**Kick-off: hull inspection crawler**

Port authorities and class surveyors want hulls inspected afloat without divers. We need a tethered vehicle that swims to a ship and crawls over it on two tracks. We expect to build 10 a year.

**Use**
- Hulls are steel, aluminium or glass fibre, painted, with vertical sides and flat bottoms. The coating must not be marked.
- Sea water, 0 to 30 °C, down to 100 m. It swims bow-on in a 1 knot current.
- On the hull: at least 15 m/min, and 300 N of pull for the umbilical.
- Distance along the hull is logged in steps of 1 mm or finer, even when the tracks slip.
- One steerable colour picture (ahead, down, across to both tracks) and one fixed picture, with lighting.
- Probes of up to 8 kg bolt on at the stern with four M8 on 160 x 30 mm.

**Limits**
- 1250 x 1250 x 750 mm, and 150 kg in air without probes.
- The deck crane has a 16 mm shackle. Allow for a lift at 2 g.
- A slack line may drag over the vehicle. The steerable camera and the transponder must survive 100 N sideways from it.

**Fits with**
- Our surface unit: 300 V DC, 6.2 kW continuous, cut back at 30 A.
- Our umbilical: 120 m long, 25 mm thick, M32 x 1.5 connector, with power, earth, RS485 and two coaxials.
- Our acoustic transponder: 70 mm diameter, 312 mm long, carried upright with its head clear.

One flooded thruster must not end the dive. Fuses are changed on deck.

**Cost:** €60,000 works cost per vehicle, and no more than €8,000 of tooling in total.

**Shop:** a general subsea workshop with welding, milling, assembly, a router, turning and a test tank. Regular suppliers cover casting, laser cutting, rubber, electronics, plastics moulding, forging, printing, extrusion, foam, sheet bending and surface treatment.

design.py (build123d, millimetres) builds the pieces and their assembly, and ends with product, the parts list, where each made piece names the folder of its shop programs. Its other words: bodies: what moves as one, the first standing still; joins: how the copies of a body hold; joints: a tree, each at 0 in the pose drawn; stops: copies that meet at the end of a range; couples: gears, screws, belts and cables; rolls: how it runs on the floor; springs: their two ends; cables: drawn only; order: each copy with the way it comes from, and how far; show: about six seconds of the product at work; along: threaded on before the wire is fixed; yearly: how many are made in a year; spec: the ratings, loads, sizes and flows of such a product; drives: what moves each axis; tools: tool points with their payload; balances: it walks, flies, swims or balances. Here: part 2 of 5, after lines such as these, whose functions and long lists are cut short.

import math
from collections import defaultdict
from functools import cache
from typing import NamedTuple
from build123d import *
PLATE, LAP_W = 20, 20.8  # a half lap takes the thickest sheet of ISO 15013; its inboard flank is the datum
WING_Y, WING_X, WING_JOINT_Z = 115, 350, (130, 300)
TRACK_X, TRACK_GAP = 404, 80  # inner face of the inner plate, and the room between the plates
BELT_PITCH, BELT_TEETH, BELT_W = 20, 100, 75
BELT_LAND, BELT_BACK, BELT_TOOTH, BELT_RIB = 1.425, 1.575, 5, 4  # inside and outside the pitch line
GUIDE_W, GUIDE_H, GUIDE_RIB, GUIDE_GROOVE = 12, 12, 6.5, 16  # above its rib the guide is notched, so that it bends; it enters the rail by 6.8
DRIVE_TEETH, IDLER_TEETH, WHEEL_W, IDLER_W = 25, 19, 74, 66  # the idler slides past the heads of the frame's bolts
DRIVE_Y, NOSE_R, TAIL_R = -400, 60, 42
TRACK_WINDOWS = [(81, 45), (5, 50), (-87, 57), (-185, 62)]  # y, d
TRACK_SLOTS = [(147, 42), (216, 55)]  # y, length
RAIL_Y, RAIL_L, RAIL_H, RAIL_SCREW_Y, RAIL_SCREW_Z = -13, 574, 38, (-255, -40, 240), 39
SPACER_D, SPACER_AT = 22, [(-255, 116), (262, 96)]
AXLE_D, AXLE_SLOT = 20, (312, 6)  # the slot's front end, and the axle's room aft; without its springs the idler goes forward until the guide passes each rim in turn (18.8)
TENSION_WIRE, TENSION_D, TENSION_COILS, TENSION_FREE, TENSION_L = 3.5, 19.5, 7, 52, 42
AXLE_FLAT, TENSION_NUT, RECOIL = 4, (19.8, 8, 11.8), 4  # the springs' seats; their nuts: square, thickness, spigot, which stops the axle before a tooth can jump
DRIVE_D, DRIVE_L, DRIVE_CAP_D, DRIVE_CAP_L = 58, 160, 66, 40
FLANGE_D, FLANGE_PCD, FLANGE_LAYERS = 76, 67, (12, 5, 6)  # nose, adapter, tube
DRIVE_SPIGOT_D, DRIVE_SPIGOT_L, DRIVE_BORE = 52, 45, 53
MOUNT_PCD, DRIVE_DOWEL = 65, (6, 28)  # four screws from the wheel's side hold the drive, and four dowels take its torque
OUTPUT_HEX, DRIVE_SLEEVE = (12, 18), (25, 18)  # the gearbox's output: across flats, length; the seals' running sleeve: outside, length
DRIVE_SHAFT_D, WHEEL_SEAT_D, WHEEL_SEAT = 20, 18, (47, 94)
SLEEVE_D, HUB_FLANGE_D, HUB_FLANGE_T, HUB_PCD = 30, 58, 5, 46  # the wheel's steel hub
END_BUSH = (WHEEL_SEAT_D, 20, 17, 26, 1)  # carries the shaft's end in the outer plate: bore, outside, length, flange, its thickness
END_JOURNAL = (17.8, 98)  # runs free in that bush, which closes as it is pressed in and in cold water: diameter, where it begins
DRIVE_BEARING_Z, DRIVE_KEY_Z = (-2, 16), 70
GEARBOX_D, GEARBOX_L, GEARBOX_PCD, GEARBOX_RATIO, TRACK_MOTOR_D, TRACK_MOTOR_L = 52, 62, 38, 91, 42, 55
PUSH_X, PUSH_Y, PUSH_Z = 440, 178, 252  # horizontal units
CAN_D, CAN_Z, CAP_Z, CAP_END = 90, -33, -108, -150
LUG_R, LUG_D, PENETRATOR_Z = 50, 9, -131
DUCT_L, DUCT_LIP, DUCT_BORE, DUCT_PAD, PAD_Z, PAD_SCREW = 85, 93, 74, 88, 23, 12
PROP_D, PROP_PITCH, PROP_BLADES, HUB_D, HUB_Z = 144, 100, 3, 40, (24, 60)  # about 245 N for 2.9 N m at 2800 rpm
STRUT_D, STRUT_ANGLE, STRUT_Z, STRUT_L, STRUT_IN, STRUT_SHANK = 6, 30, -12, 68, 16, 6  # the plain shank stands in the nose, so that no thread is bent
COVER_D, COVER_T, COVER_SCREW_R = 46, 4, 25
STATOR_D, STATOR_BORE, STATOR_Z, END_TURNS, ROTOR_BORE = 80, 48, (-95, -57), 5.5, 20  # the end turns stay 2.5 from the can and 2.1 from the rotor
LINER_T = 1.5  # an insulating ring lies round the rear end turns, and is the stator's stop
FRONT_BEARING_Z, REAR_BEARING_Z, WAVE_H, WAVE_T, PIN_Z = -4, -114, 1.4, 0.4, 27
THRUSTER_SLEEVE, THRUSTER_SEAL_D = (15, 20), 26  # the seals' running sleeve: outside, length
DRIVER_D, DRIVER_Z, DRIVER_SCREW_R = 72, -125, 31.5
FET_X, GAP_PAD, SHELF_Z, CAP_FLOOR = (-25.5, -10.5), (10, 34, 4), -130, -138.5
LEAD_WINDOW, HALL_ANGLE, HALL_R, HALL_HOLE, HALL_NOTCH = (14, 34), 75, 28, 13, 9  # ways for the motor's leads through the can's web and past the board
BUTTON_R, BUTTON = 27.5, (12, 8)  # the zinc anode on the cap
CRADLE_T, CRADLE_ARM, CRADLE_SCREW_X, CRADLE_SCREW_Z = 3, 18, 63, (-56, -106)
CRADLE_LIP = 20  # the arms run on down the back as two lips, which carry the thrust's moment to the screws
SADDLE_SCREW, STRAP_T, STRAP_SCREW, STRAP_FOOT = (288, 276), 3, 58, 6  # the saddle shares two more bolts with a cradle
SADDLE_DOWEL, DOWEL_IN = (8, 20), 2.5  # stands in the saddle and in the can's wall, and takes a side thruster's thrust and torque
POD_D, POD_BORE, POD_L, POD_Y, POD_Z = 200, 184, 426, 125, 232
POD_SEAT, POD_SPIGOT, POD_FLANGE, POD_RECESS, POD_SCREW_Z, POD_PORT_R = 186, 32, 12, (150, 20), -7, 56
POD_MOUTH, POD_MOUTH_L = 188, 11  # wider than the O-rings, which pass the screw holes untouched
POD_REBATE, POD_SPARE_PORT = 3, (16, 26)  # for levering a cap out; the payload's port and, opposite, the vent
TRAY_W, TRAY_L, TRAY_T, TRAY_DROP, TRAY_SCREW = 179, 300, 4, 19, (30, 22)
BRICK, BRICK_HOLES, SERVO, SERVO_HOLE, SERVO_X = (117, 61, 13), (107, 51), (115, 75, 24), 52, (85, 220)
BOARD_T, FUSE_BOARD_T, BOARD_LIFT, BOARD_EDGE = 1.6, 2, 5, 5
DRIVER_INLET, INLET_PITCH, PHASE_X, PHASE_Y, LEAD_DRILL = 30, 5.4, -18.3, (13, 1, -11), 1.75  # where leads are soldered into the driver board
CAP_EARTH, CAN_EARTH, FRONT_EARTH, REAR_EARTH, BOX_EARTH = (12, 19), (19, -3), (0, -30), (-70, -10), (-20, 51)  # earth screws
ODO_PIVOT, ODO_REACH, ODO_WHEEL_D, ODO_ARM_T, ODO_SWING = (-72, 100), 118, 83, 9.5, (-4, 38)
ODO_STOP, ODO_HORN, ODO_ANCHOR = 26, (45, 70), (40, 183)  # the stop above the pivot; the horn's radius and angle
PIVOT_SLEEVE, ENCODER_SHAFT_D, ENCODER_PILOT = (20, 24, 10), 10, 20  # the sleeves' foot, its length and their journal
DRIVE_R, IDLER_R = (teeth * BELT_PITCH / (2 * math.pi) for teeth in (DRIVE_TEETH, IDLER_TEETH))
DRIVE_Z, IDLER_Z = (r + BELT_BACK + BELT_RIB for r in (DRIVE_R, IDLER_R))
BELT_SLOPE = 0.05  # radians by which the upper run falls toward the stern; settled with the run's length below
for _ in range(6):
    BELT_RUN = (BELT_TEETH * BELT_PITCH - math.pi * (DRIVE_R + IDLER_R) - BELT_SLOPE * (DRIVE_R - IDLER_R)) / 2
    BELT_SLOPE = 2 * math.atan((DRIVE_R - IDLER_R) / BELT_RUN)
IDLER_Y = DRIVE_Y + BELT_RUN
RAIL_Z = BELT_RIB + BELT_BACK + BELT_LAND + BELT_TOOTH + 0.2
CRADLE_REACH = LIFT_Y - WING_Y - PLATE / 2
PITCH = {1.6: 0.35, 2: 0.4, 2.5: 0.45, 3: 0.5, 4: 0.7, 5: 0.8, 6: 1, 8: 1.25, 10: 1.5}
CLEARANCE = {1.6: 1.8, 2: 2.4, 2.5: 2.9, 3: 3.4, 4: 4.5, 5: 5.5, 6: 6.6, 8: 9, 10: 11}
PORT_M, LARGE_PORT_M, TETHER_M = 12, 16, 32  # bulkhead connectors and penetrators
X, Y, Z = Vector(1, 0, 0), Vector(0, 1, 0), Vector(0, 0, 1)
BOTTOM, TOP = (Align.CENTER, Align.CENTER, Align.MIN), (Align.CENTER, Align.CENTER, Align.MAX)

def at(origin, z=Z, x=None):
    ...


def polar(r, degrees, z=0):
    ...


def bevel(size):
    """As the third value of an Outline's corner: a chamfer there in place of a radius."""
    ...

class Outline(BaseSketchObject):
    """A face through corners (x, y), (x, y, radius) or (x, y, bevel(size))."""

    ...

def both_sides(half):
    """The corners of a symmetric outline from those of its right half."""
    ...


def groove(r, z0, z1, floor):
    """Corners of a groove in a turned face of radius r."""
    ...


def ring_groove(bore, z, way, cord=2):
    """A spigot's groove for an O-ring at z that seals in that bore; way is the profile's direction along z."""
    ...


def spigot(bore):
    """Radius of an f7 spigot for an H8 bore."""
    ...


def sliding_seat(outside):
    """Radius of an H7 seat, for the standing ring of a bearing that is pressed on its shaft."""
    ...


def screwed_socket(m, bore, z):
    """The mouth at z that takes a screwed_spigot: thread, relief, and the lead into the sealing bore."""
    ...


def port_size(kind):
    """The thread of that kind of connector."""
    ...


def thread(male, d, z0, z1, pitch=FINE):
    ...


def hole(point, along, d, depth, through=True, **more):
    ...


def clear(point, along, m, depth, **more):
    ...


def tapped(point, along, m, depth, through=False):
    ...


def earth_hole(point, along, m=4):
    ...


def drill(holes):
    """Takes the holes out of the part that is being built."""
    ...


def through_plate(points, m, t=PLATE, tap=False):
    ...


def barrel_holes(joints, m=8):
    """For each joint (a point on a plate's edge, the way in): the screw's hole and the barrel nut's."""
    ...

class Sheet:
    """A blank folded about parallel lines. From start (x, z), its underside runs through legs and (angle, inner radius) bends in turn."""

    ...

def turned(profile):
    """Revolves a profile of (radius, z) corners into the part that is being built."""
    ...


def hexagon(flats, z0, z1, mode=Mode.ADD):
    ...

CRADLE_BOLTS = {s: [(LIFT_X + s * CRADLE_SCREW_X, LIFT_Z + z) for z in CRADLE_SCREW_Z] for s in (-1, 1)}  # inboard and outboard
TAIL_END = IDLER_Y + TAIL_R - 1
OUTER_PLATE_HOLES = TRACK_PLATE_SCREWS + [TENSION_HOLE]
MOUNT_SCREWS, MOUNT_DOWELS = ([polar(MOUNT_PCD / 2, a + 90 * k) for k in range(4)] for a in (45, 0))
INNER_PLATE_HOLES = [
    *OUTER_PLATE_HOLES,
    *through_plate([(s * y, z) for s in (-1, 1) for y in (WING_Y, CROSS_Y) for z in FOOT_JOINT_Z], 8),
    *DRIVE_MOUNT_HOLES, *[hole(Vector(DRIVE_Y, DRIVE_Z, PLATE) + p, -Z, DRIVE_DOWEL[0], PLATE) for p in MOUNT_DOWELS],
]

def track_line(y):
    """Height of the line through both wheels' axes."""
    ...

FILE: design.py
def track_plate_flat(windows):
    lean = math.asin((NOSE_R - TAIL_R) / math.hypot(BELT_RUN, DRIVE_Z - IDLER_Z))
    upper, lower = (math.degrees(math.atan2(IDLER_Z - DRIVE_Z, BELT_RUN) + side * (math.pi / 2 - lean)) for side in (1, -1))
    nose, tail = Vector(DRIVE_Y, DRIVE_Z), Vector(IDLER_Y, IDLER_Z)
    with BuildSketch() as flat:
        with BuildLine():
            front = ThreePointArc(*[nose + polar(NOSE_R, a) for a in (upper, 180, lower)])
            back = ThreePointArc(*[tail + polar(TAIL_R, a) for a in (lower, 0, upper)])
            Line(front @ 1, back @ 0)
            Line(back @ 1, front @ 0)
        make_face()
        with Locations((IDLER_Y, IDLER_Z)):  # the axle's slot, in which its spring and nut lie ahead of it
            SlotCenterToCenter(2 * AXLE_SLOT[1], AXLE_D + 0.1, mode=Mode.SUBTRACT)
            Outline([(0, -AXLE_D / 2 - 0.05), (0, AXLE_D / 2 + 0.05), *[(AXLE_SLOT[0] - IDLER_Y, s * (AXLE_D / 2 + 0.05), 5.5) for s in (1, -1)]], Mode.SUBTRACT)
        with Locations((TAIL_END, IDLER_Z)):  # a flat under the tension screw's head
            Rectangle(10, 40, align=(Align.MIN, Align.CENTER), mode=Mode.SUBTRACT)
        for y, d in windows:
            with Locations((y, track_line(y))):
                Circle(d / 2, mode=Mode.SUBTRACT)
    return flat.sketch


@cache
def make_outer_track_plate():
    with BuildPart() as plate:
        with BuildSketch():
            add(track_plate_flat([*TRACK_WINDOWS, (DRIVE_Y, END_BUSH[1] - 0.15)]))
            for y, length in TRACK_SLOTS:
                with Locations((y, track_line(y))):
                    SlotOverall(length, 13, mode=Mode.SUBTRACT)
        extrude(amount=PLATE)
        drill(OUTER_PLATE_HOLES)
    return plate.part


@cache
def make_inner_track_plate():
    with BuildPart() as plate:
        extrude(track_plate_flat([*TRACK_WINDOWS[1::2], (DRIVE_Y, DRIVE_SPIGOT_D)]), PLATE)
        drill(INNER_PLATE_HOLES)
    return plate.part


RAIL_GROOVE = GUIDE_H - BELT_TOOTH + 1
RAIL_HOLES = [tapped((y - RAIL_Y, RAIL_SCREW_Z - RAIL_Z, s * TRACK_GAP / 2), -Z * s, 6, 22) for y in RAIL_SCREW_Y for s in (-1, 1)]


@cache
def make_slide_rail():
    with BuildPart() as rail:
        with BuildSketch():
            Outline(both_sides([(RAIL_L / 2 - RAIL_H / 2, 0), (RAIL_L / 2 + RAIL_H / 2, RAIL_H)]))
        extrude(amount=TRACK_GAP / 2, both=True)
        Box(2 * RAIL_L, 2 * RAIL_GROOVE, GUIDE_GROOVE, mode=Mode.SUBTRACT)
        drill(RAIL_HOLES)
    return rail.part


SPACER_PROFILE = [(0, 0), (SPACER_D / 2, 0, bevel(0.5)), (SPACER_D / 2, TRACK_GAP, bevel(0.5)), (0, TRACK_GAP)]
SPACER_HOLES = [tapped((0, 0, 0), Z, 6, 22), tapped((0, 0, TRACK_GAP), -Z, 6, 22)]


@cache
def make_track_spacer():
    with BuildPart() as spacer:
        turned(SPACER_PROFILE)
        drill(SPACER_HOLES)
    return spacer.part


AXLE_END = TRACK_GAP / 2 + PLATE
AXLE_PROFILE = [(0, -AXLE_END), (AXLE_D / 2 - 0.03, -AXLE_END, bevel(1)), (AXLE_D / 2 - 0.03, AXLE_END, bevel(1)), (0, AXLE_END)]
AXLE_HOLES = [clear((-AXLE_FLAT, 0, s * (AXLE_END - PLATE / 2)), X, 6, AXLE_FLAT + AXLE_D / 2) for s in (-1, 1)]
TENSION_NUT_PROFILE = [
    (0, -TENSION_NUT[1]), (13.5, -TENSION_NUT[1], bevel(0.5)), (13.5, 0), (TENSION_NUT[2] / 2, 0), (TENSION_NUT[2] / 2, TENSION_L - RECOIL, bevel(0.8)), (0, TENSION_L - RECOIL),
]
TENSION_NUT_HOLE = tapped((0, 0, TENSION_L - RECOIL), -Z, 6, 25)


@cache
def make_idler_axle():
    with BuildPart() as axle:
        turned(AXLE_PROFILE)
        with Locations(*[h.at for h in AXLE_HOLES]):
            Box(AXLE_D, AXLE_D, PLATE, align=(Align.MAX, Align.CENTER, Align.CENTER), mode=Mode.SUBTRACT)
        drill(AXLE_HOLES)
    return axle.part


def tension_nut_square():
    """Keeps the nut from turning in its slot."""
    with BuildSketch(Plane.XY.offset(-TENSION_NUT[1])) as square:
        RectangleRounded(TENSION_NUT[0], TENSION_NUT[0], 3)
    return square.sketch


@cache
def make_tension_nut():
    with BuildPart() as nut:
        turned(TENSION_NUT_PROFILE)
        extrude(tension_nut_square(), TENSION_NUT[1] + TENSION_L, mode=Mode.INTERSECT)
        drill([TENSION_NUT_HOLE])
    return nut.part


@cache
def make_tension_spring():
    with BuildPart() as spring:
        Cylinder(TENSION_D / 2, TENSION_L, align=BOTTOM)
        Cylinder(TENSION_D / 2 - TENSION_WIRE, TENSION_L, align=BOTTOM, mode=Mode.SUBTRACT)
    return spring.part


def wheel_rim(pitch_r, width):
    """A wheel's rim from -z to +z, with the groove for the belt's guide."""
    r = pitch_r - BELT_LAND
    return [(r, -width / 2, bevel(0.8)), *groove(r, -GUIDE_GROOVE / 2, GUIDE_GROOVE / 2, r - GUIDE_H - 2), (r, width / 2, bevel(0.8))]


def tooth_space(pitch_r):
    """The space for one T20 tooth, on +x: flanks of 20 degrees and a round root that an end mill can cut."""
    r, flank = pitch_r - BELT_LAND, math.tan(math.radians(20))
    with BuildSketch() as space:
        Outline([(r + 2, -5.7 - 2 * flank), (r + 2, 5.7 + 2 * flank), (r - 5.7 / flank, 0, 4)])
    return space.sketch


def cut_teeth(pitch_r, teeth):
    with BuildSketch() as spaces:
        with PolarLocations(0, teeth):
            add(tooth_space(pitch_r))
    extrude(spaces.sketch, WHEEL_W, both=True, mode=Mode.SUBTRACT)


HUB_IN, HUB_OUT = (z - PLATE - TRACK_GAP / 2 for z in WHEEL_SEAT)
HUB_SEAT, HUB_SCREWS = HUB_OUT - HUB_FLANGE_T, [polar(HUB_PCD / 2, 30 + 60 * k) for k in range(6)]
DRIVE_WHEEL_PROFILE = [
    (SLEEVE_D / 2, HUB_IN + 1), (DRIVE_SPIGOT_D / 2 + 2, HUB_IN + 1), (DRIVE_SPIGOT_D / 2 + 2, 4 - WHEEL_W / 2),
    (MOUNT_PCD / 2 + 8, 4 - WHEEL_W / 2), (MOUNT_PCD / 2 + 8, -WHEEL_W / 2), *wheel_rim(DRIVE_R, WHEEL_W),  # clear of the heads of the drive's screws
    (HUB_FLANGE_D / 2 + 0.5, WHEEL_W / 2), (HUB_FLANGE_D / 2 + 0.5, HUB_SEAT), (SLEEVE_D / 2, HUB_SEAT, bevel(0.5)),
]
DRIVE_WHEEL_HOLES = [tapped(p + Z * HUB_SEAT, -Z, 5, 17) for p in HUB_SCREWS]
WHEEL_HUB_PROFILE = [
    (WHEEL_SEAT_D / 2, HUB_IN), (spigot(SLEEVE_D), HUB_IN, bevel(0.8)), (spigot(SLEEVE_D), HUB_SEAT), (HUB_FLANGE_D / 2, HUB_SEAT, bevel(0.3)), (HUB_FLANGE_D / 2, HUB_OUT, bevel(0.3)), (WHEEL_SEAT_D / 2, HUB_OUT),
]
WHEEL_HUB_HOLES = [clear(p + Z * HUB_OUT, -Z, 5, HUB_FLANGE_T) for p in HUB_SCREWS]
WHEEL_KEYWAY = (6, WHEEL_SEAT_D / 2 + 2.8)  # DIN 6885, 6 x 6
IDLER_HUB = TRACK_GAP / 2 - 1.7
IDLER_PROFILE = [(11.5, -IDLER_HUB, bevel(0.5)), (18, -IDLER_HUB), (18, -IDLER_W / 2), *wheel_rim(IDLER_R, IDLER_W), (18, IDLER_W / 2), (18, IDLER_HUB), (11.5, IDLER_HUB, bevel(0.5))]


@cache
def make_drive_wheel():
    with BuildPart() as wheel:
        turned(DRIVE_WHEEL_PROFILE)
        cut_teeth(DRIVE_R, DRIVE_TEETH)
        drill(DRIVE_WHEEL_HOLES)
    return wheel.part


@cache
def make_wheel_hub():
    with BuildPart() as hub:
        turned(WHEEL_HUB_PROFILE)
        Box(WHEEL_KEYWAY[1], WHEEL_KEYWAY[0], WHEEL_W, align=(Align.MIN, Align.CENTER, Align.CENTER), mode=Mode.SUBTRACT)
        drill(WHEEL_HUB_HOLES)
    return hub.part


@cache
def make_idler():
    with BuildPart() as wheel:
        turned(IDLER_PROFILE)
        cut_teeth(IDLER_R, IDLER_TEETH)
    return wheel.part


def belt_point(s):
    """The point s along the pitch line, from under the drive wheel toward the stern, and the outward normal there."""
    tail, front = IDLER_R * (math.pi - BELT_SLOPE), 2 * BELT_RUN + IDLER_R * (math.pi - BELT_SLOPE)
    if s < BELT_RUN:
        return Vector(DRIVE_Y + s, DRIVE_Z - DRIVE_R), -Y
    if s < BELT_RUN + tail:
        out = polar(1, math.degrees((s - BELT_RUN) / IDLER_R) - 90)
        return Vector(IDLER_Y, IDLER_Z) + out * IDLER_R, out
    out = polar(1, 90 + math.degrees(max(s - front, 0) / DRIVE_R - BELT_SLOPE))
    return Vector(DRIVE_Y, DRIVE_Z) + out * DRIVE_R + out.cross(Z) * max(front - s, 0), out


def belt_loop(offset):
    """The face inside a line that runs offset outside the pitch line."""
    nose, tail, top = Vector(DRIVE_Y, DRIVE_Z), Vector(IDLER_Y, IDLER_Z), 90 - math.degrees(BELT_SLOPE)
    front = Edge.make_three_point_arc(*[nose + polar(DRIVE_R + offset, a) for a in (top, 180, 270)])
    back = Edge.make_three_point_arc(*[tail + polar(IDLER_R + offset, a) for a in (270, 0, top)])
    return Face(Wire([front, Edge.make_line(front @ 1, back @ 0), back, Edge.make_line(back @ 1, front @ 0)]))


@cache
def make_track_belt():
    stations = [at(point, x=out) for point, out in (belt_point(k * BELT_PITCH) for k in range(BELT_TEETH))]
    with BuildPart() as belt:
        with BuildSketch():
            add(belt_loop(BELT_BACK))
            add(belt_loop(-BELT_LAND), mode=Mode.SUBTRACT)
            with Locations(*stations):
                tip, rib = -BELT_LAND - BELT_TOOTH, BELT_BACK + BELT_RIB
                Outline([(tip, -3.25), (-1, -5.2), (1, -4.6), (rib, -3.25), (rib, 3.25), (1, 4.6), (-1, 5.2), (tip, 3.25)])
        extrude(amount=BELT_W / 2, both=True)
        with BuildSketch():
            add(belt_loop(0))
            add(belt_loop(-BELT_LAND - GUIDE_RIB), mode=Mode.SUBTRACT)
            with Locations(*stations):
                Outline([(-BELT_LAND - GUIDE_H, -5), (-BELT_LAND - BELT_TOOTH, -7.5), (-BELT_LAND - BELT_TOOTH, 7.5), (-BELT_LAND - GUIDE_H, 5)])
        extrude(amount=GUIDE_W / 2, both=True)
    return belt.part


# ---------------------------------------------------------------- track drive

NOSE_BACK, ADAPTER_BACK, FLANGE_BACK = (-sum(FLANGE_LAYERS[:k]) for k in (1, 2, 3))
DRIVE_CAP_MOUTH = DRIVE_CAP_L - DRIVE_L
DRIVE_TUBE_END, DRIVE_RING_Z, CAP_SCREW_Z, DRIVE_PLUG_Z = DRIVE_CAP_MOUTH - 16, DRIVE_CAP_MOUTH - 12.7, DRIVE_CAP_MOUTH - 4.5, 13 - DRIVE_L
DRIVE_SEAL_BORE, DRIVE_MOUTH_BORE, CAP_GROOVE_R = 54, 56, 26  # the cap goes straight on; its O-ring passes the set screws' holes untouched
FLANGE_SCREWS = [polar(FLANGE_PCD / 2, 22.5 + 45 * k) for k in range(8)]
DRIVE_NOSE_PROFILE = [
    (FLANGE_D / 2, NOSE_BACK, bevel(0.3)), (FLANGE_D / 2, 0, bevel(0.3)), (spigot(DRIVE_SPIGOT_D), 0), (spigot(DRIVE_SPIGOT_D), DRIVE_SPIGOT_L, bevel(1)),
    (17.5, DRIVE_SPIGOT_L, bevel(0.5)), (17.5, DRIVE_SPIGOT_L - 14), (13.5, DRIVE_SPIGOT_L - 14),  # two seals 25 x 35 x 7
    (13.5, DRIVE_BEARING_Z[1] + 13), (18, DRIVE_BEARING_Z[1] + 13), (18, DRIVE_BEARING_Z[1] + 12.2), (sliding_seat(42), DRIVE_BEARING_Z[1] + 12.2),  # two bearings 6004, with 0.2 of end float
    *groove(sliding_seat(42), DRIVE_BEARING_Z[0], DRIVE_BEARING_Z[0] - 1.85, 22.25),  # circlip DIN 472, 42
    (sliding_seat(42), NOSE_BACK + 6, bevel(0.5)), (DRIVE_BORE / 2, NOSE_BACK + 6), (DRIVE_BORE / 2, NOSE_BACK, bevel(0.6)),
]
DRIVE_NOSE_HOLES = [
    *[tapped(p + Z * NOSE_BACK, Z, m, -NOSE_BACK, True) for m, points in ((4, FLANGE_SCREWS), (6, MOUNT_SCREWS)) for p in points],
    *[hole(p + Z * NOSE_BACK, Z, DRIVE_DOWEL[0], -NOSE_BACK, reamed=True) for p in MOUNT_DOWELS],
]
ADAPTER_RINGS, ADAPTER_FACE = (NOSE_BACK + 3, ADAPTER_BACK - 3), NOSE_BACK + 5.8
ADAPTER_PROFILE = [
    (13, FLANGE_BACK, bevel(0.5)), (spigot(DRIVE_BORE), FLANGE_BACK, bevel(0.5)), *ring_groove(DRIVE_BORE, ADAPTER_RINGS[1], 1), (spigot(DRIVE_BORE), ADAPTER_BACK),
    (FLANGE_D / 2, ADAPTER_BACK, bevel(0.3)), (FLANGE_D / 2, NOSE_BACK, bevel(0.3)),
    (spigot(DRIVE_BORE), NOSE_BACK), *ring_groove(DRIVE_BORE, ADAPTER_RINGS[0], 1), (spigot(DRIVE_BORE), ADAPTER_FACE, bevel(0.5)), (13, ADAPTER_FACE),
]
GEARBOX_SCREWS = [clear(polar(GEARBOX_PCD / 2, 45 + 90 * k, ADAPTER_FACE), -Z, 4, ADAPTER_FACE - FLANGE_BACK, bore=(8, 4.8)) for k in range(4)]
ADAPTER_HOLES = GEARBOX_SCREWS + [clear(p + Z * NOSE_BACK, -Z, 4, FLANGE_LAYERS[1]) for p in FLANGE_SCREWS]
DRIVE_TUBE_PROFILE = [
    (FLANGE_D / 2, ADAPTER_BACK, bevel(0.3)), (FLANGE_D / 2, FLANGE_BACK, bevel(0.3)), (DRIVE_D / 2, FLANGE_BACK), (DRIVE_D / 2, DRIVE_CAP_MOUTH), (spigot(DRIVE_MOUTH_BORE), DRIVE_CAP_MOUTH),
    *groove(spigot(DRIVE_MOUTH_BORE), CAP_SCREW_Z + 2.1, CAP_SCREW_Z - 2.1, CAP_GROOVE_R), (spigot(DRIVE_MOUTH_BORE), DRIVE_CAP_MOUTH - 8.5, bevel(0.3)), (spigot(DRIVE_SEAL_BORE), DRIVE_CAP_MOUTH - 8.5),
    *ring_groove(DRIVE_SEAL_BORE, DRIVE_RING_Z, -1), (spigot(DRIVE_SEAL_BORE), DRIVE_TUBE_END, bevel(0.5)), (TRACK_MOTOR_D / 2 + 2, DRIVE_TUBE_END),
    (TRACK_MOTOR_D / 2 + 2, FLANGE_BACK - GEARBOX_L - 2), (DRIVE_BORE / 2, FLANGE_BACK - GEARBOX_L - 2), (DRIVE_BORE / 2, ADAPTER_BACK, bevel(0.6)),
]
DRIVE_TUBE_HOLES = [clear(p + Z * ADAPTER_BACK, -Z, 4, FLANGE_LAYERS[2]) for p in FLANGE_SCREWS]
DRIVE_CAP_PROFILE = [
    (0, -DRIVE_L), (DRIVE_CAP_D / 2, -DRIVE_L, 2), (DRIVE_CAP_D / 2, DRIVE_CAP_MOUTH, bevel(1)), (DRIVE_MOUTH_BORE / 2, DRIVE_CAP_MOUTH, bevel(0.3)),
    (DRIVE_MOUTH_BORE / 2, DRIVE_CAP_MOUTH - 8.6), (DRIVE_SEAL_BORE / 2, DRIVE_CAP_MOUTH - 10.8),
    (DRIVE_SEAL_BORE / 2, DRIVE_TUBE_END), (22, DRIVE_TUBE_END), (22, 4 - DRIVE_L), (0, 4 - DRIVE_L),
]
DRIVE_CAP_PORT, DRIVE_FLAT_Z = tapped((DRIVE_CAP_D / 2 - 3, 0, DRIVE_PLUG_Z), -X, LARGE_PORT_M, 11, True), DRIVE_PLUG_Z + 14
DRIVE_CAP_SCREWS = [tapped(polar(DRIVE_CAP_D / 2, a, CAP_SCREW_Z), -polar(1, a), 4, (DRIVE_CAP_D - DRIVE_MOUTH_BORE) / 2 + 0.5, True) for a in (60, 180, 300)]
COLLAR_Z, SHAFT_END, SHAFT_TIP = (DRIVE_BEARING_Z[0] + 12, DRIVE_BEARING_Z[1]), FLANGE_BACK + 3, PLATE + TRACK_GAP + END_BUSH[2]
DRIVE_SHAFT_PROFILE = [
    (0, SHAFT_END), (DRIVE_SHAFT_D / 2, SHAFT_END, bevel(0.8)), (DRIVE_SHAFT_D / 2, COLLAR_Z[0]), (12.5, COLLAR_Z[0]), (12.5, COLLAR_Z[1]), (DRIVE_SHAFT_D / 2, COLLAR_Z[1]),
    (DRIVE_SHAFT_D / 2, WHEEL_SEAT[0], bevel(0.4)), (WHEEL_SEAT_D / 2 - 0.015, WHEEL_SEAT[0]),
    *groove(WHEEL_SEAT_D / 2 - 0.015, WHEEL_SEAT[1] + 0.1, WHEEL_SEAT[1] + 1.4, 8.5),  # circlip DIN 471, 18
    (WHEEL_SEAT_D / 2 - 0.015, END_JOURNAL[1] - 1), (END_JOURNAL[0] / 2, END_JOURNAL[1]), (END_JOURNAL[0] / 2, SHAFT_TIP, bevel(0.8)), (0, SHAFT_TIP),
]
DRIVE_SHAFT_HOLES = [hole((0, 0, SHAFT_END), Z, OUTPUT_HEX[0] + 0.3, OUTPUT_HEX[1] + 6, False)]  # the broach's pilot, with room for its chips
SOCKET_FLATS, DRIVE_KEY = OUTPUT_HEX[0] + 0.04, (32, 6, 3.5)  # DIN 6885: length, width and depth


def cut_flat(x, z0, z1):
    """A flat on +x, for a connector to seat on."""
    with Locations((x, 0, z0)):
        Box(20, 60, z1 - z0, align=(Align.MIN, Align.CENTER, Align.MIN), mode=Mode.SUBTRACT)


@cache
def make_drive_nose():
    with BuildPart() as nose:
        turned(DRIVE_NOSE_PROFILE)
        drill(DRIVE_NOSE_HOLES)
    return nose.part


@cache
def make_drive_adapter():
    with BuildPart() as adapter:
        turned(ADAPTER_PROFILE)
        drill(ADAPTER_HOLES)
    return adapter.part


@cache
def make_drive_tube():
    with BuildPart() as tube:
        turned(DRIVE_TUBE_PROFILE)
        drill(DRIVE_TUBE_HOLES)
    return tube.part


@cache
def make_drive_cap():
    with BuildPart() as cap:
        turned(DRIVE_CAP_PROFILE)
        cut_flat(DRIVE_CAP_PORT.at.X, -DRIVE_L, DRIVE_FLAT_Z)
        drill([DRIVE_CAP_PORT, *DRIVE_CAP_SCREWS])
    return cap.part


@cache
def make_drive_shaft():
    with BuildPart() as shaft:
        turned(DRIVE_SHAFT_PROFILE)
        drill(DRIVE_SHAFT_HOLES)
        hexagon(SOCKET_FLATS, SHAFT_END, SHAFT_END + OUTPUT_HEX[1], Mode.SUBTRACT)  # 93 MPa on its flanks at the peak torque
        with BuildSketch(Plane((WHEEL_SEAT_D / 2 - DRIVE_KEY[2], 0, DRIVE_KEY_Z), x_dir=Z, z_dir=X)):
            SlotOverall(*DRIVE_KEY[:2])
        extrude(amount=6, mode=Mode.SUBTRACT)
    return shaft.part


# The bought gear motor, in the drive's coordinates
GEARBOX_BACK = FLANGE_BACK - GEARBOX_L
GEARBOX_HOLES = [tapped((h.at.X, h.at.Y, FLANGE_BACK), -Z, 4, 10) for h in GEARBOX_SCREWS]


@cache
def make_track_gearbox():
    with BuildPart() as case:
        turned([(7.05, FLANGE_BACK + 2), (12.98, FLANGE_BACK + 2), (12.98, FLANGE_BACK), (GEARBOX_D / 2, FLANGE_BACK, bevel(0.5)), (GEARBOX_D / 2, GEARBOX_BACK, bevel(0.5)),
                (3.05, GEARBOX_BACK), (3.05, GEARBOX_BACK + 6), (21.5, GEARBOX_BACK + 6), (21.5, FLANGE_BACK - 18), (7.05, FLANGE_BACK - 18)])
        drill(GEARBOX_HOLES)
    return case.part


@cache
def make_track_gearbox_output():
    with BuildPart() as output:
        turned([(0, SHAFT_END - 0.5), (7, SHAFT_END - 0.5), (7, FLANGE_BACK - 18.1), (20.5, FLANGE_BACK - 18.1), (20.5, GEARBOX_BACK + 6.1), (5.5, GEARBOX_BACK + 6.1), (5.5, GEARBOX_BACK + 19), (0, GEARBOX_BACK + 19)])
        hexagon(OUTPUT_HEX[0], SHAFT_END - 0.5, SHAFT_END + OUTPUT_HEX[1] - 0.5)
    return output.part


@cache
def make_track_motor():
    end = GEARBOX_BACK - TRACK_MOTOR_L
    with BuildPart() as motor:
        turned([(3.05, GEARBOX_BACK), (TRACK_MOTOR_D / 2, GEARBOX_BACK), (TRACK_MOTOR_D / 2, end + 9), (17, end + 9), (17, end, bevel(1)), (0, end),  # the encoder's cap
                (0, end + 6), (3.05, end + 6), (3.05, end + 13), (11.5, end + 13), (11.5, GEARBOX_BACK - 5), (3.05, GEARBOX_BACK - 5)])
    return motor.part


@cache
def make_track_motor_rotor():
    end = GEARBOX_BACK - TRACK_MOTOR_L
    with BuildPart() as rotor:
        turned([(0, end + 7), (3, end + 7), (3, end + 13.1), (11, end + 13.1), (11, GEARBOX_BACK - 5.1), (3, GEARBOX_BACK - 5.1), (3, GEARBOX_BACK + 7), (5, GEARBOX_BACK + 7), (5, GEARBOX_BACK + 18), (0, GEARBOX_BACK + 18)])
    return rotor.part


# ---------------------------------------------------------------- odometer; the arm is drawn about its pivot

ODO_HUB, ODO_HORN_AT = (ODO_REACH, ODO_WHEEL_D / 2 - ODO_PIVOT[1]), polar(*ODO_HORN)
ENCODER_SCREWS = [polar(14, a) for a in (0, 180)]
ENCODER_TURN = math.degrees(math.atan2(-ODO_HUB[1], -ODO_HUB[0]))  # its cable leaves along the arm
ODO_ENCODER_HOLES = [clear(Vector(*ODO_HUB, 0) + p.rotate(Axis.Z, ENCODER_TURN), Z, 3, ODO_ARM_T) for p in ENCODER_SCREWS]
ODO_ARM_HOLES = [
    hole((0, 0, ODO_ARM_T), -Z, PIVOT_SLEEVE[2] + 0.2, ODO_ARM_T), hole((*ODO_HUB, ODO_ARM_T), -Z, ENCODER_PILOT, ODO_ARM_T), *ODO_ENCODER_HOLES,
    tapped(ODO_HORN_AT + Z * ODO_ARM_T, -Z, 4, ODO_ARM_T, True),
]
ODO_TYRE, ODO_WHEEL_W, ODO_BOSS_R = 5, 16, 12.5
ODO_TYRE_BORE = 70  # as bought; it is stretched onto the groove's floor, so that it cannot creep round the wheel
ODO_WHEEL_PROFILE = [
    (ENCODER_SHAFT_D / 2, 0), (ODO_WHEEL_D / 2 - 2, 0, bevel(0.5)), *groove(ODO_WHEEL_D / 2 - 2, 2, 2 + ODO_TYRE, ODO_WHEEL_D / 2 - ODO_TYRE), (ODO_WHEEL_D / 2 - 2, 9, bevel(0.5)),
    (ODO_BOSS_R, 9), (ODO_BOSS_R, ODO_WHEEL_W, bevel(0.5)), (ENCODER_SHAFT_D / 2, ODO_WHEEL_W),
]
ODO_WHEEL_HOLES = [tapped((ODO_BOSS_R, 0, 12.5), -X, 4, ODO_BOSS_R - ENCODER_SHAFT_D / 2 + 1, True)]
ODO_SPRING_L, ODO_SPRING_D, ODO_SPRING_WIRE = round((Vector(ODO_ANCHOR) - Vector(ODO_PIVOT) - ODO_HORN_AT).length - 4, 2), 13, 1.5
ODO_SPRING_FREE, ODO_SPRING_COILS = 73, 36  # 22 N, which press the wheel on with 6; 45 N when it is right up
PIVOT_SLEEVE_L = PIVOT_SLEEVE[1] + ODO_ARM_T + 0.5
PIVOT_SLEEVE_PROFILE = [
    (CLEARANCE[6] / 2, 0), (PIVOT_SLEEVE[0] / 2, 0, bevel(0.3)), (PIVOT_SLEEVE[0] / 2, PIVOT_SLEEVE[1], bevel(0.3)), (PIVOT_SLEEVE[2] / 2, PIVOT_SLEEVE[1]),
    (PIVOT_SLEEVE[2] / 2, PIVOT_SLEEVE_L, bevel(0.3)), (CLEARANCE[6] / 2, PIVOT_SLEEVE_L),
]


@cache
def make_odometer_arm():
    with BuildPart() as arm:
        with BuildSketch():
            Outline([(-13, -8, 10), (ODO_HUB[0] + 9, ODO_HUB[1] - 27, 18), (ODO_HUB[0] + 27, ODO_HUB[1] + 9, 18), (40, 10, 20), (ODO_HORN_AT.X + 8, ODO_HORN_AT.Y + 14, 8), (-13, ODO_STOP + 10, 10)])
            with BuildLine(mode=Mode.PRIVATE) as swing:  # the stop rides in this slot
                CenterArc((0, 0), ODO_STOP, 90 - ODO_SWING[1], ODO_SWING[1] - ODO_SWING[0])
            SlotArc(swing.wire(), PIVOT_SLEEVE[2] + 0.2, mode=Mode.SUBTRACT)
        extrude(amount=ODO_ARM_T)
        drill(ODO_ARM_HOLES)
    return arm.part


@cache
def make_pivot_sleeve():
    with BuildPart() as sleeve:
        turned(PIVOT_SLEEVE_PROFILE)
    return sleeve.part


@cache
def make_odometer_wheel():
    with BuildPart() as wheel:
        turned(ODO_WHEEL_PROFILE)
        drill(ODO_WHEEL_HOLES)
    return wheel.part


@cache
def make_odometer_spring():
    with BuildPart() as spring:
        Cylinder(ODO_SPRING_D / 2, ODO_SPRING_L, align=BOTTOM)
        Cylinder(ODO_SPRING_D / 2 - ODO_SPRING_WIRE, ODO_SPRING_L, align=BOTTOM, mode=Mode.SUBTRACT)
    return spring.part


ENCODER_HOLES = [tapped(p, -Z, 3, 8) for p in ENCODER_SCREWS]
ENCODER_GLAND, ENCODER_GLAND_L = at((0, 0, -26), X), 31


@cache
def make_encoder():
    with BuildPart() as case:
        bore = ENCODER_SHAFT_D / 2 + 0.03
        turned([(0, -16), (bore, -16), (bore, 3), (spigot(ENCODER_PILOT), 3), (spigot(ENCODER_PILOT), 0), (19, 0, bevel(0.5)), (19, -36, 3), (0, -36)])
        with Locations(ENCODER_GLAND):
            Cone(8, 4, ENCODER_GLAND_L, align=BOTTOM)
        drill(ENCODER_HOLES)
    return case.part


@cache
def make_encoder_shaft():
    with BuildPart() as shaft:
        turned([(0, -15.9), (ENCODER_SHAFT_D / 2 - 0.01, -15.9), (ENCODER_SHAFT_D / 2 - 0.01, 30, bevel(0.4)), (0, 30)])
        cut_flat(ENCODER_SHAFT_D / 2 - 0.5, 18, 30)
    return shaft.part


# ---------------------------------------------------------------- thruster

CAN_THREAD, NOSE_SHOULDER, NOSE_TIP, CAP_BORE, COVER_BORE = 84, -22, 22, 82, 30
WEB_Z, WEB_BACK, LUG_T = REAR_BEARING_Z + 10, -118, (5, 16)  # the can's inner wall; the lugs of can and cap
NOSE_BORE, NOSE_RING_Z, NOSE_PILOT_Z, NOSE_FACE = 86, CAN_Z - 2.8, CAN_Z - 6, CAN_Z - 15.5  # the O-ring keeps the sea from the thread

LUG_OUT = LUG_R + LUG_D / 2
CAP_RING_Z, COVER_RING_Z = CAP_Z - 5.5, CAP_END + 4.5
NOSE_SEAT_END = FRONT_BEARING_Z + 8 + WAVE_H
nose_radius = lambda z: CAN_D / 2 - (z - NOSE_SHOULDER) * math.tan(math.radians(STRUT_ANGLE))
NOSE_PROFILE = [
    (THRUSTER_SEAL_D / 2, NOSE_TIP, bevel(0.5)), (nose_radius(NOSE_TIP), NOSE_TIP), (CAN_D / 2, NOSE_SHOULDER, 10), (CAN_D / 2, CAN_Z, bevel(0.3)),
    (spigot(NOSE_BORE), CAN_Z), *ring_groove(NOSE_BORE, NOSE_RING_Z, -1), (spigot(NOSE_BORE), NOSE_PILOT_Z, bevel(0.3)),
    (CAN_THREAD / 2 - 1.2, NOSE_PILOT_Z), (CAN_THREAD / 2 - 1.2, NOSE_PILOT_Z - 2.5), (CAN_THREAD / 2, NOSE_PILOT_Z - 2.5), (CAN_THREAD / 2, NOSE_FACE, bevel(1)),
    (15, NOSE_FACE, bevel(0.5)), (15, FRONT_BEARING_Z - 1), (sliding_seat(28), FRONT_BEARING_Z), (sliding_seat(28), NOSE_SEAT_END),  # bearing 6001, which floats on its wave washer
    (9, NOSE_SEAT_END), (9, NOSE_TIP - 14), (THRUSTER_SEAL_D / 2, NOSE_TIP - 14),  # two seals 15 x 26 x 7, with grease between their lips
]
NOSE_THREAD = thread(True, CAN_THREAD, NOSE_FACE, NOSE_PILOT_Z - 2.5)
STRUT_WAYS = [polar(math.cos(math.radians(STRUT_ANGLE)), a, math.sin(math.radians(STRUT_ANGLE))) for a in (90, 210, 330)]
NOSE_HOLES = [hole(polar(nose_radius(STRUT_Z), a, STRUT_Z), -way, STRUT_D, STRUT_IN + 1.5, False, pitch=PITCH[STRUT_D], bore=(STRUT_D + 0.1, STRUT_SHANK), coned=True) for a, way in zip((90, 210, 330), STRUT_WAYS)]
CAN_SOCKET = thread(False, CAN_THREAD, NOSE_PILOT_Z - 0.5, NOSE_PILOT_Z - 10.5)
CAN_PROFILE = [
    (sliding_seat(26), DRIVER_Z), (DRIVER_D / 2, DRIVER_Z), (DRIVER_D / 2, WEB_BACK), (spigot(CAP_BORE), WEB_BACK, bevel(0.8)), *ring_groove(CAP_BORE, CAP_RING_Z, 1), (spigot(CAP_BORE), CAP_Z),
    (LUG_OUT, CAP_Z), (LUG_OUT, CAP_Z + LUG_T[0]), (CAN_D / 2, CAP_Z + LUG_T[0]), (CAN_D / 2, CAN_Z, bevel(0.3)), (NOSE_BORE / 2, CAN_Z, bevel(0.6)), (NOSE_BORE / 2, NOSE_PILOT_Z - 0.5),
    *screwed_socket(CAN_THREAD, STATOR_D, NOSE_PILOT_Z - 0.5), (STATOR_D / 2, WEB_Z),
    (11, WEB_Z, bevel(0.5)), (11, REAR_BEARING_Z + 8), (sliding_seat(26), REAR_BEARING_Z + 8),  # bearing 6000, which takes the thrust both ways
    *groove(sliding_seat(26), REAR_BEARING_Z, REAR_BEARING_Z - 1.3, 13.6),  # circlip DIN 472, 26
]
LINER_PROFILE = [(STATOR_D / 2 - LINER_T, WEB_Z), (STATOR_D / 2 - 0.05, WEB_Z, bevel(0.5)), (STATOR_D / 2 - 0.05, STATOR_Z[0]), (STATOR_D / 2 - LINER_T, STATOR_Z[0], bevel(0.6))]
DRIVER_SCREWS = [polar(DRIVER_SCREW_R, a) for a in (0, 120, 240)]
CAN_LUG_HOLES = [clear((0, s * LUG_R, CAP_Z), Z, 4, LUG_T[0]) for s in (-1, 1)]
CAN_WEB_EARTH = earth_hole((*CAN_EARTH, WEB_BACK), Z)
CAN_HOLES = [*CAN_LUG_HOLES, *[tapped(p + Z * DRIVER_Z, Z, 3, 7.5) for p in DRIVER_SCREWS], hole(polar(HALL_R, HALL_ANGLE, WEB_BACK), Z, HALL_HOLE, WEB_Z - WEB_BACK), CAN_WEB_EARTH]
CAN_DOWEL_HOLE = hole((CAN_D / 2, 0, WING_Y - PLATE - PUSH_Y), -X, SADDLE_DOWEL[0] + 0.1, DOWEL_IN + 0.2)
END_CAP_PROFILE = [
    (COVER_BORE / 2, CAP_END, bevel(0.8)), (CAN_D / 2, CAP_END, 11), (CAN_D / 2, CAP_Z - LUG_T[1]), (LUG_OUT, CAP_Z - LUG_T[1], 3), (LUG_OUT, CAP_Z), (CAP_BORE / 2, CAP_Z, bevel(0.8)),
    (CAP_BORE / 2, WEB_BACK - 1), (DRIVER_D / 2 + 1.5, WEB_BACK - 1), (DRIVER_D / 2 + 1.5, SHELF_Z), (0, SHELF_Z), (0, CAP_FLOOR + 0.5), (COVER_BORE / 2, CAP_FLOOR + 0.5),
]
END_CAP_PORT = tapped((CAN_D / 2 - 1, 0, PENETRATOR_Z), -X, PORT_M, 8, True)
END_CAP_EARTH = earth_hole((*CAP_EARTH, CAP_FLOOR), -Z)
END_CAP_ANODE = tapped((BUTTON_R, 0, CAP_END), Z, 4, 5.2)
END_CAP_HOLES = [*[tapped((0, s * LUG_R, CAP_Z), -Z, 4, 10) for s in (-1, 1)], *[tapped((0, s * COVER_SCREW_R, CAP_END), Z, 4, 5.2) for s in (-1, 1)], END_CAP_PORT, END_CAP_EARTH, END_CAP_ANODE]
COVER_PROFILE = [(0, CAP_END - COVER_T), (COVER_SCREW_R + 5, CAP_END - COVER_T), (COVER_SCREW_R + 5, CAP_END), (spigot(COVER_BORE), CAP_END), *ring_groove(COVER_BORE, COVER_RING_Z, 1), (spigot(COVER_BORE), CAP_END + 8, bevel(0.8)), (0, CAP_END + 8)]
COVER_HOLES = [clear((0, s * COVER_SCREW_R, CAP_END - COVER_T), Z, 4, COVER_T) for s in (-1, 1)]
COVER_CENTRE = hole((0, 0, CAP_END - COVER_T), Z, 2.5, 2, False)
NUT_Z, ROTOR_Z = HUB_Z[1] - 7, (STATOR_Z[0] - 2, STATOR_Z[1] + 2)
THRUSTER_SHAFT_PROFILE = [
    (0, REAR_BEARING_Z - 3.5), (5, REAR_BEARING_Z - 3.5, bevel(0.5)), *groove(5, REAR_BEARING_Z - 1.1, REAR_BEARING_Z, 4.8),  # circlip DIN 471, 10
    (5, REAR_BEARING_Z + 8), (6.5, REAR_BEARING_Z + 8), (6.5, ROTOR_Z[0]), (ROTOR_BORE / 2 - 0.015, ROTOR_Z[0], bevel(0.5)), (ROTOR_BORE / 2 - 0.015, ROTOR_Z[1]),
    (12, ROTOR_Z[1]), (12, ROTOR_Z[1] + 4), (7.5, ROTOR_Z[1] + 4), (7.5, FRONT_BEARING_Z), (6, FRONT_BEARING_Z), (6, NUT_Z, bevel(0.3)),  # the washer is clamped on this shoulder, not on the plastic hub
    (3.1, NUT_Z), (3.1, NUT_Z + 2.1), (4, NUT_Z + 2.1), (4, NUT_Z + 13, bevel(0.9)), (0, NUT_Z + 13),
]
THRUSTER_SHAFT_THREAD = thread(True, 8, NUT_Z + 13, NUT_Z + 2.1, PITCH[8])
PIN_HOLE = hole((6, 0, PIN_Z), -X, 4, 12, reamed=True)
STRUT_PROFILE = [(0, 0), (STRUT_D / 2, 0, bevel(0.7)), (STRUT_D / 2, STRUT_L, bevel(0.4)), (0, STRUT_L)]
STRUT_THREAD, STRUT_SLOT = thread(True, STRUT_D, 0, STRUT_IN - STRUT_SHANK + 1, PITCH[STRUT_D]), (1.2, 2)
DUCT_HOLES = [hole((s * DUCT_PAD, t * PAD_SCREW, PAD_Z), -X * s, 6, 11) for s in (-1, 1) for t in (-1, 1)]


def lugged(r, lug_r, lug_d, z):
    """What lies outside a circle with two lugs on y; a mill leaves the radii at their roots."""
    with BuildSketch(Plane.XY.offset(z)) as waste:
        with BuildSketch(mode=Mode.PRIVATE) as rim:
            Circle(r)
            SlotCenterToCenter(2 * lug_r, lug_d, rotation=90)
            fillet([v for v in rim.vertices() if abs(abs(v.X) - lug_d / 2) < 0.01 and abs(v.Y) < lug_r - 0.01], 4.5)
        Circle(lug_r + lug_d)
        add(rim.sketch, mode=Mode.SUBTRACT)
    return waste.sketch


@cache
def make_thruster_nose():
    with BuildPart() as nose:
        turned(NOSE_PROFILE)
        drill(NOSE_HOLES)
    return nose.part


def lead_window():
    """In the can's web, over the driver board's three phase pads."""
    with BuildSketch(Plane.XY.offset(WEB_BACK)) as window:
        with Locations((PHASE_X + 2 - LEAD_WINDOW[0] / 2, -PHASE_Y[1])):
            RectangleRounded(*LEAD_WINDOW, 5)
    return window.sketch


@cache
def make_thruster_can():
    with BuildPart() as can:
        turned(CAN_PROFILE)
        extrude(lugged(CAN_D / 2, LUG_R, LUG_D, CAP_Z), LUG_T[0], mode=Mode.SUBTRACT)
        with BuildSketch(Plane.XY.offset(DRIVER_Z)):  # leaves three posts for the driver board
            Circle(DRIVER_D / 2 + 1)
            with Locations(*DRIVER_SCREWS):
                Circle(3.5, mode=Mode.SUBTRACT)
        extrude(amount=WEB_BACK - DRIVER_Z, mode=Mode.SUBTRACT)
        extrude(lead_window(), WEB_Z - WEB_BACK, mode=Mode.SUBTRACT)
        drill([*CAN_HOLES, CAN_DOWEL_HOLE])
    return can.part


@cache
def make_stator_liner():
    with BuildPart() as liner:
        turned(LINER_PROFILE)
    return liner.part


def cap_room():
    """Beside the shelf, for the board's tall parts and the leads."""
    with BuildSketch(Plane.XY.offset(CAP_FLOOR)) as room:
        Circle(DRIVER_D / 2 + 1)
        with Locations((FET_X[1] + GAP_PAD[0] / 2, 0)):
            Rectangle(CAN_D, CAN_D, align=(Align.MAX, Align.CENTER), mode=Mode.SUBTRACT)
        fillet([v for v in room.vertices() if v.X < 0], 6)
    return room.sketch


@cache
def make_thruster_cap():
    with BuildPart() as cap:
        turned(END_CAP_PROFILE)
        extrude(cap_room(), SHELF_Z - CAP_FLOOR, mode=Mode.SUBTRACT)
        cut_flat(END_CAP_PORT.at.X, CAP_END, PENETRATOR_Z + 10)
        extrude(lugged(CAN_D / 2, LUG_R, LUG_D, CAP_Z), -LUG_T[1], mode=Mode.SUBTRACT)
        drill(END_CAP_HOLES)
    return cap.part


@cache
def make_thruster_cover():
    with BuildPart() as cover:
        turned(COVER_PROFILE)
        extrude(lugged(COVER_D / 2 - 3, COVER_SCREW_R, 10, CAP_END), -COVER_T, mode=Mode.SUBTRACT)
        drill([*COVER_HOLES, COVER_CENTRE])
    return cover.part


@cache
def make_thruster_shaft():
    with BuildPart() as shaft:
        turned(THRUSTER_SHAFT_PROFILE)
        drill([PIN_HOLE])
    return shaft.part


@cache
def make_duct_strut():
    with BuildPart() as strut:
        turned(STRUT_PROFILE)
        with Locations((0, 0, STRUT_L)):
            Box(2 * STRUT_D, *STRUT_SLOT, align=TOP, mode=Mode.SUBTRACT)
    return strut.part


@cache
def make_duct():
    with BuildPart() as duct:
        turned([(DUCT_LIP, 0, 2), (DUCT_LIP, 5, 2), (85, 15, 25), (DUCT_BORE + 9.5, 36, 100), (DUCT_BORE + 5, DUCT_L, 1.2), (DUCT_BORE + 2, DUCT_L, 1.2), (DUCT_BORE, 60, 100), (DUCT_BORE, 9, 20), (DUCT_LIP - 9, 0, 8)])
        for side in (-1, 1):  # pads for the cradle's arms
            with BuildSketch(Plane((side * DUCT_PAD, 0, PAD_Z), x_dir=Y, z_dir=-X * side)):
                RectangleRounded(2 * PAD_SCREW + 16, CRADLE_ARM, 5)
            extrude(amount=9)
        for h in NOSE_HOLES:
            with Locations(at(h.at, -h.along)):
                Cylinder(STRUT_D / 2 + 0.1, STRUT_L + 10, align=BOTTOM, mode=Mode.SUBTRACT)
        drill(DUCT_HOLES)
    return duct.part


BLADE_SECTIONS = [(15, 30, 7), (30, 46, 6), (45, 64, 4.8), (58, 76, 3.8), (67, 72, 3.2), (74, 50, 2.8)]  # radius, chord, thickness


def blade_section(chord, thick):
    """Two arcs with round edges, alike ahead and astern."""
    with BuildSketch() as section:
        with BuildLine():
            for side in (-1, 1):
                ThreePointArc((-chord / 2, side * 0.6), (0, side * thick / 2), (chord / 2, side * 0.6))
                ThreePointArc((side * chord / 2, -0.6), (side * (chord / 2 + 0.5), 0), (side * chord / 2, 0.6))
        make_face()
    return section.sketch


@cache
def make_right_propeller():
    middle = sum(HUB_Z) / 2 + 1
    with BuildPart() as blade:
        for r, chord, thick in BLADE_SECTIONS:
            with BuildSketch(Plane((r, 0, middle), x_dir=Y, z_dir=X)):
                add(blade_section(chord, thick), rotation=math.degrees(math.atan(PROP_PITCH / (2 * math.pi * r))))
        loft()
        Cylinder(PROP_D / 2, 2 * DUCT_L, mode=Mode.INTERSECT)
    with BuildPart() as propeller:
        turned([(0, HUB_Z[0]), (HUB_D / 2, HUB_Z[0]), (HUB_D / 2, HUB_Z[1], 5), (0, HUB_Z[1])])
        with PolarLocations(0, PROP_BLADES):
            add(blade.part)
        with Locations((0, 0, HUB_Z[1])):
            CounterBoreHole(6.1, 11, HUB_Z[1] - NUT_Z)
        with Locations((0, 0, PIN_Z + 2)):  # the pin that drives it lies in this slot
            Box(25, 4.2, 10, align=TOP, mode=Mode.SUBTRACT)
    return propeller.part


@cache
def make_left_propeller():
    with BuildPart() as propeller:
        add(make_right_propeller())
        mirror(about=Plane.XZ, mode=Mode.REPLACE)
    return propeller.part


@cache
def make_driver_board():
    with BuildPart() as board:
        with BuildSketch():
            Circle(DRIVER_D / 2)
            with Locations(polar(DRIVER_D / 2, -HALL_ANGLE)):  # for the Hall sensors' lead and the can's earth wire
                Circle(HALL_NOTCH / 2, mode=Mode.SUBTRACT)
            with Locations(*DRIVER_SCREWS):
                Circle(1.6, mode=Mode.SUBTRACT)
            with Locations(*[(s * INLET_PITCH / 2, DRIVER_INLET) for s in (-1, 1)], *[(PHASE_X, y) for y in PHASE_Y]):
                Circle(LEAD_DRILL / 2, mode=Mode.SUBTRACT)
        extrude(amount=BOARD_T)
    return board.part


@cache
def make_gap_pad():
    """As it is squeezed between shelf and board."""
    with BuildPart() as pad:
        Box(*GAP_PAD[:2], DRIVER_Z - BOARD_T - SHELF_Z, align=BOTTOM)
    return pad.part


CRADLE_SIDE, CRADLE_TIP = DUCT_PAD + CRADLE_T, CRADLE_REACH + PAD_SCREW + 10
CRADLE = Sheet(CRADLE_T, (-CRADLE_SIDE, CRADLE_TIP), -90, CRADLE_TIP - 2 * CRADLE_T, (90, CRADLE_T), 2 * (CRADLE_SIDE - 2 * CRADLE_T), (90, CRADLE_T), CRADLE_TIP - 2 * CRADLE_T)


def cradle_flat():
    end, low, high = CRADLE.length / 2, PAD_Z - CRADLE_ARM / 2, PAD_Z + CRADLE_ARM / 2
    lip = end - CRADLE_TIP + CRADLE_LIP
    with BuildSketch() as flat:
        with Locations((end, 0)):
            Outline(both_sides([(lip, CRADLE_SCREW_Z[1] - 11, 5), (lip, low, 20), (end, low, 5), (end, high, 5)]))
            with Locations(*[(s * CRADLE_SCREW_X, z) for s in (-1, 1) for z in CRADLE_SCREW_Z]):
                Circle(CLEARANCE[6] / 2, mode=Mode.SUBTRACT)
            with Locations(*[(s * (end - 10 - d), PAD_Z) for s in (-1, 1) for d in (0, 2 * PAD_SCREW)]):
                Circle(CLEARANCE[5] / 2, mode=Mode.SUBTRACT)
            with Locations((0, CRADLE_SCREW_Z[0])):
                RectangleRounded(84, 84, 15, mode=Mode.SUBTRACT)
    return flat.sketch


@cache
def make_cradle():
    with BuildPart() as cradle:
        add(CRADLE.fold(cradle_flat()))
    return cradle.part


SADDLE_FACE = PUSH_X - STRAP_FOOT - STRAP_T - 1.5  # the strap's feet stand 1.5 off it, and the screws draw them down
STRAP_JOINTS = [((SADDLE_FACE, PUSH_Z + s * STRAP_SCREW), -X) for s in (-1, 1)]
SADDLE_DOWEL_HOLE = hole((PUSH_X - CAN_D / 2, PUSH_Z, PLATE / 2), -X, SADDLE_DOWEL[0] - 0.05, SADDLE_DOWEL[1] - DOWEL_IN, False)
SADDLE_HOLES = [*through_plate([SADDLE_SCREW, *CRADLE_BOLTS[1]], 6), *barrel_holes(STRAP_JOINTS, 6), SADDLE_DOWEL_HOLE]
STRAP_LEG = STRAP_SCREW + 9 - CAN_D / 2 - 2 * STRAP_T
STRAP = Sheet(STRAP_T, (-STRAP_SCREW - 9, -STRAP_FOOT - STRAP_T), 0, STRAP_LEG, (90, STRAP_T), STRAP_FOOT - STRAP_T, (-180, CAN_D / 2), STRAP_FOOT - STRAP_T, (90, STRAP_T), STRAP_LEG)
STRAP_HOLES = [clear((s * STRAP_SCREW, 0, -STRAP_FOOT - STRAP_T), Z, 6, STRAP_T) for s in (-1, 1)]


@cache
def make_thruster_saddle():
    with BuildPart() as saddle:
        with BuildSketch():
            root, low, high = SADDLE_SCREW[0] - 12, PUSH_Z - STRAP_SCREW - 13, PUSH_Z + STRAP_SCREW + 13
            Outline([(root, CRADLE_BOLTS[1][1][1] - 12, 10), (SADDLE_FACE - 45, low, 30), (SADDLE_FACE, low), (SADDLE_FACE, high), (SADDLE_FACE - 45, high, 30), (root, PUSH_Z + 38, 10)])
            with Locations((PUSH_X, PUSH_Z)):
                Circle(CAN_D / 2, mode=Mode.SUBTRACT)
        extrude(amount=PLATE)
        drill(SADDLE_HOLES)
    return saddle.part


def strap_flat():
    with BuildSketch() as flat:
        with Locations((STRAP.length / 2, 0)):
            RectangleRounded(STRAP.length, PLATE, 4)
    return flat.sketch


@cache
def make_thruster_strap():
    with BuildPart() as strap:
        add(STRAP.fold(strap_flat()))
        drill(STRAP_HOLES)
    return strap.part


# The bought frameless motor, in the thruster's coordinates
@cache
def make_stator():
    with BuildPart() as stack:
        turned([(STATOR_BORE / 2, STATOR_Z[0]), (STATOR_D / 2 - 0.025, STATOR_Z[0]), (STATOR_D / 2 - 0.025, STATOR_Z[1]), (STATOR_BORE / 2, STATOR_Z[1])])
        with Locations((0, 0, STATOR_Z[0])), PolarLocations(STATOR_BORE / 2, 12):  # slot mouths
            Box(2.4, 1.6, STATOR_Z[1] - STATOR_Z[0], align=BOTTOM, mode=Mode.SUBTRACT)
    return stack.part


@cache
def make_windings():
    with BuildPart() as windings:
        for z, way in zip(STATOR_Z, (-1, 1)):
            turned([(STATOR_BORE / 2 + 1.5, z), (STATOR_D / 2 - 2.5, z), (STATOR_D / 2 - 2.5, z + way * END_TURNS, bevel(1.8)), (STATOR_BORE / 2 + 1.5, z + way * END_TURNS, bevel(1.8))])
    return windings.part


@cache
def make_rotor():
    outer = STATOR_BORE / 2 - 0.6
    with BuildPart() as rotor:
        turned([(ROTOR_BORE / 2, ROTOR_Z[0]), (outer, ROTOR_Z[0]), (outer, ROTOR_Z[1]), (ROTOR_BORE / 2, ROTOR_Z[1])])
        with Locations((0, 0, ROTOR_Z[0])), PolarLocations(outer, 10):  # between the magnets
            Box(7, 0.8, ROTOR_Z[1] - ROTOR_Z[0], align=BOTTOM, mode=Mode.SUBTRACT)
    return rotor.part


# ---------------------------------------------------------------- electronics pod; a cap's z runs outward from the tube's end

POD_RING_Z, POD_FLOOR = (-19, -26), POD_FLANGE - POD_RECESS[1]
POD_SCREW_WAYS = [polar(1, 45 + 90 * k) for k in range(4)]
POD_TUBE_END = [  # radius, and depth from the end
    (POD_D / 2, 0, bevel(0.5)), (POD_MOUTH / 2, 0, bevel(0.5)), (POD_MOUTH / 2, POD_MOUTH_L + 0.5), (POD_SEAT / 2, POD_MOUTH_L + 3.5), (POD_SEAT / 2, POD_SPIGOT + 1), (POD_BORE / 2, POD_SPIGOT + 2),
]
POD_TUBE_PROFILE = [(r, s * (POD_L / 2 - depth), *corner) for s in (1, -1) for r, depth, *corner in POD_TUBE_END[::s]]
POD_TUBE_HOLES = [clear(way * POD_D / 2 + Z * s * (POD_L / 2 + POD_SCREW_Z), -way, 5, (POD_D - POD_MOUTH) / 2 + 0.5) for s in (-1, 1) for way in POD_SCREW_WAYS]
POD_CAP_PROFILE = [
    (0, -POD_SPIGOT), (spigot(POD_SEAT), -POD_SPIGOT, bevel(1.5)), *ring_groove(POD_SEAT, POD_RING_Z[1], 1, 3), *ring_groove(POD_SEAT, POD_RING_Z[0], 1, 3),
    (spigot(POD_SEAT), -POD_MOUTH_L), (spigot(POD_MOUTH), -POD_MOUTH_L, bevel(0.5)), (spigot(POD_MOUTH), 0),
    (POD_D / 2 - POD_REBATE, 0), (POD_D / 2 - POD_REBATE, POD_REBATE), (POD_D / 2, POD_REBATE, bevel(0.5)), (POD_D / 2, POD_FLANGE, 4), (POD_RECESS[0] / 2, POD_FLANGE, bevel(1)), (POD_RECESS[0] / 2, POD_FLOOR), (0, POD_FLOOR),
]
POD_CAP_HOLES = [tapped(way * spigot(POD_MOUTH) + Z * POD_SCREW_Z, -way, 5, 11) for way in POD_SCREW_WAYS]
POD_CONNECTORS = ["Camera", "Lamp", "Drive", "Link", None, "Signal", "Signal", "Drive", "Lamp", "Signal"]  # round the cap, then the payload's; port 4 takes the depth sensor
POD_PORT_AT = [polar(POD_PORT_R, 90 + 40 * k, POD_FLOOR) for k in range(9)] + [Vector(*POD_SPARE_PORT, POD_FLOOR)]
POD_PORTS = [tapped(p, -Z, port_size(kind), POD_SPIGOT + POD_FLOOR, True) for p, kind in zip(POD_PORT_AT, POD_CONNECTORS)]
POD_VENT = tapped((-POD_SPARE_PORT[0], POD_SPARE_PORT[1], POD_FLOOR), -Z, PORT_M, POD_SPIGOT + POD_FLOOR, True)
FRONT_CAP_EARTH, REAR_CAP_EARTH = (earth_hole((*p, -POD_SPIGOT), Z) for p in (FRONT_EARTH, REAR_EARTH))
FRONT_CAP_HOLES = POD_CAP_HOLES + POD_PORTS + [POD_VENT, FRONT_CAP_EARTH] + [tapped((s * TRAY_SCREW[0], TRAY_SCREW[1] - TRAY_DROP, -POD_SPIGOT), Z, 5, 13.5) for s in (-1, 1)]
BRICK_Y = BRICK[1] / 2 + 1
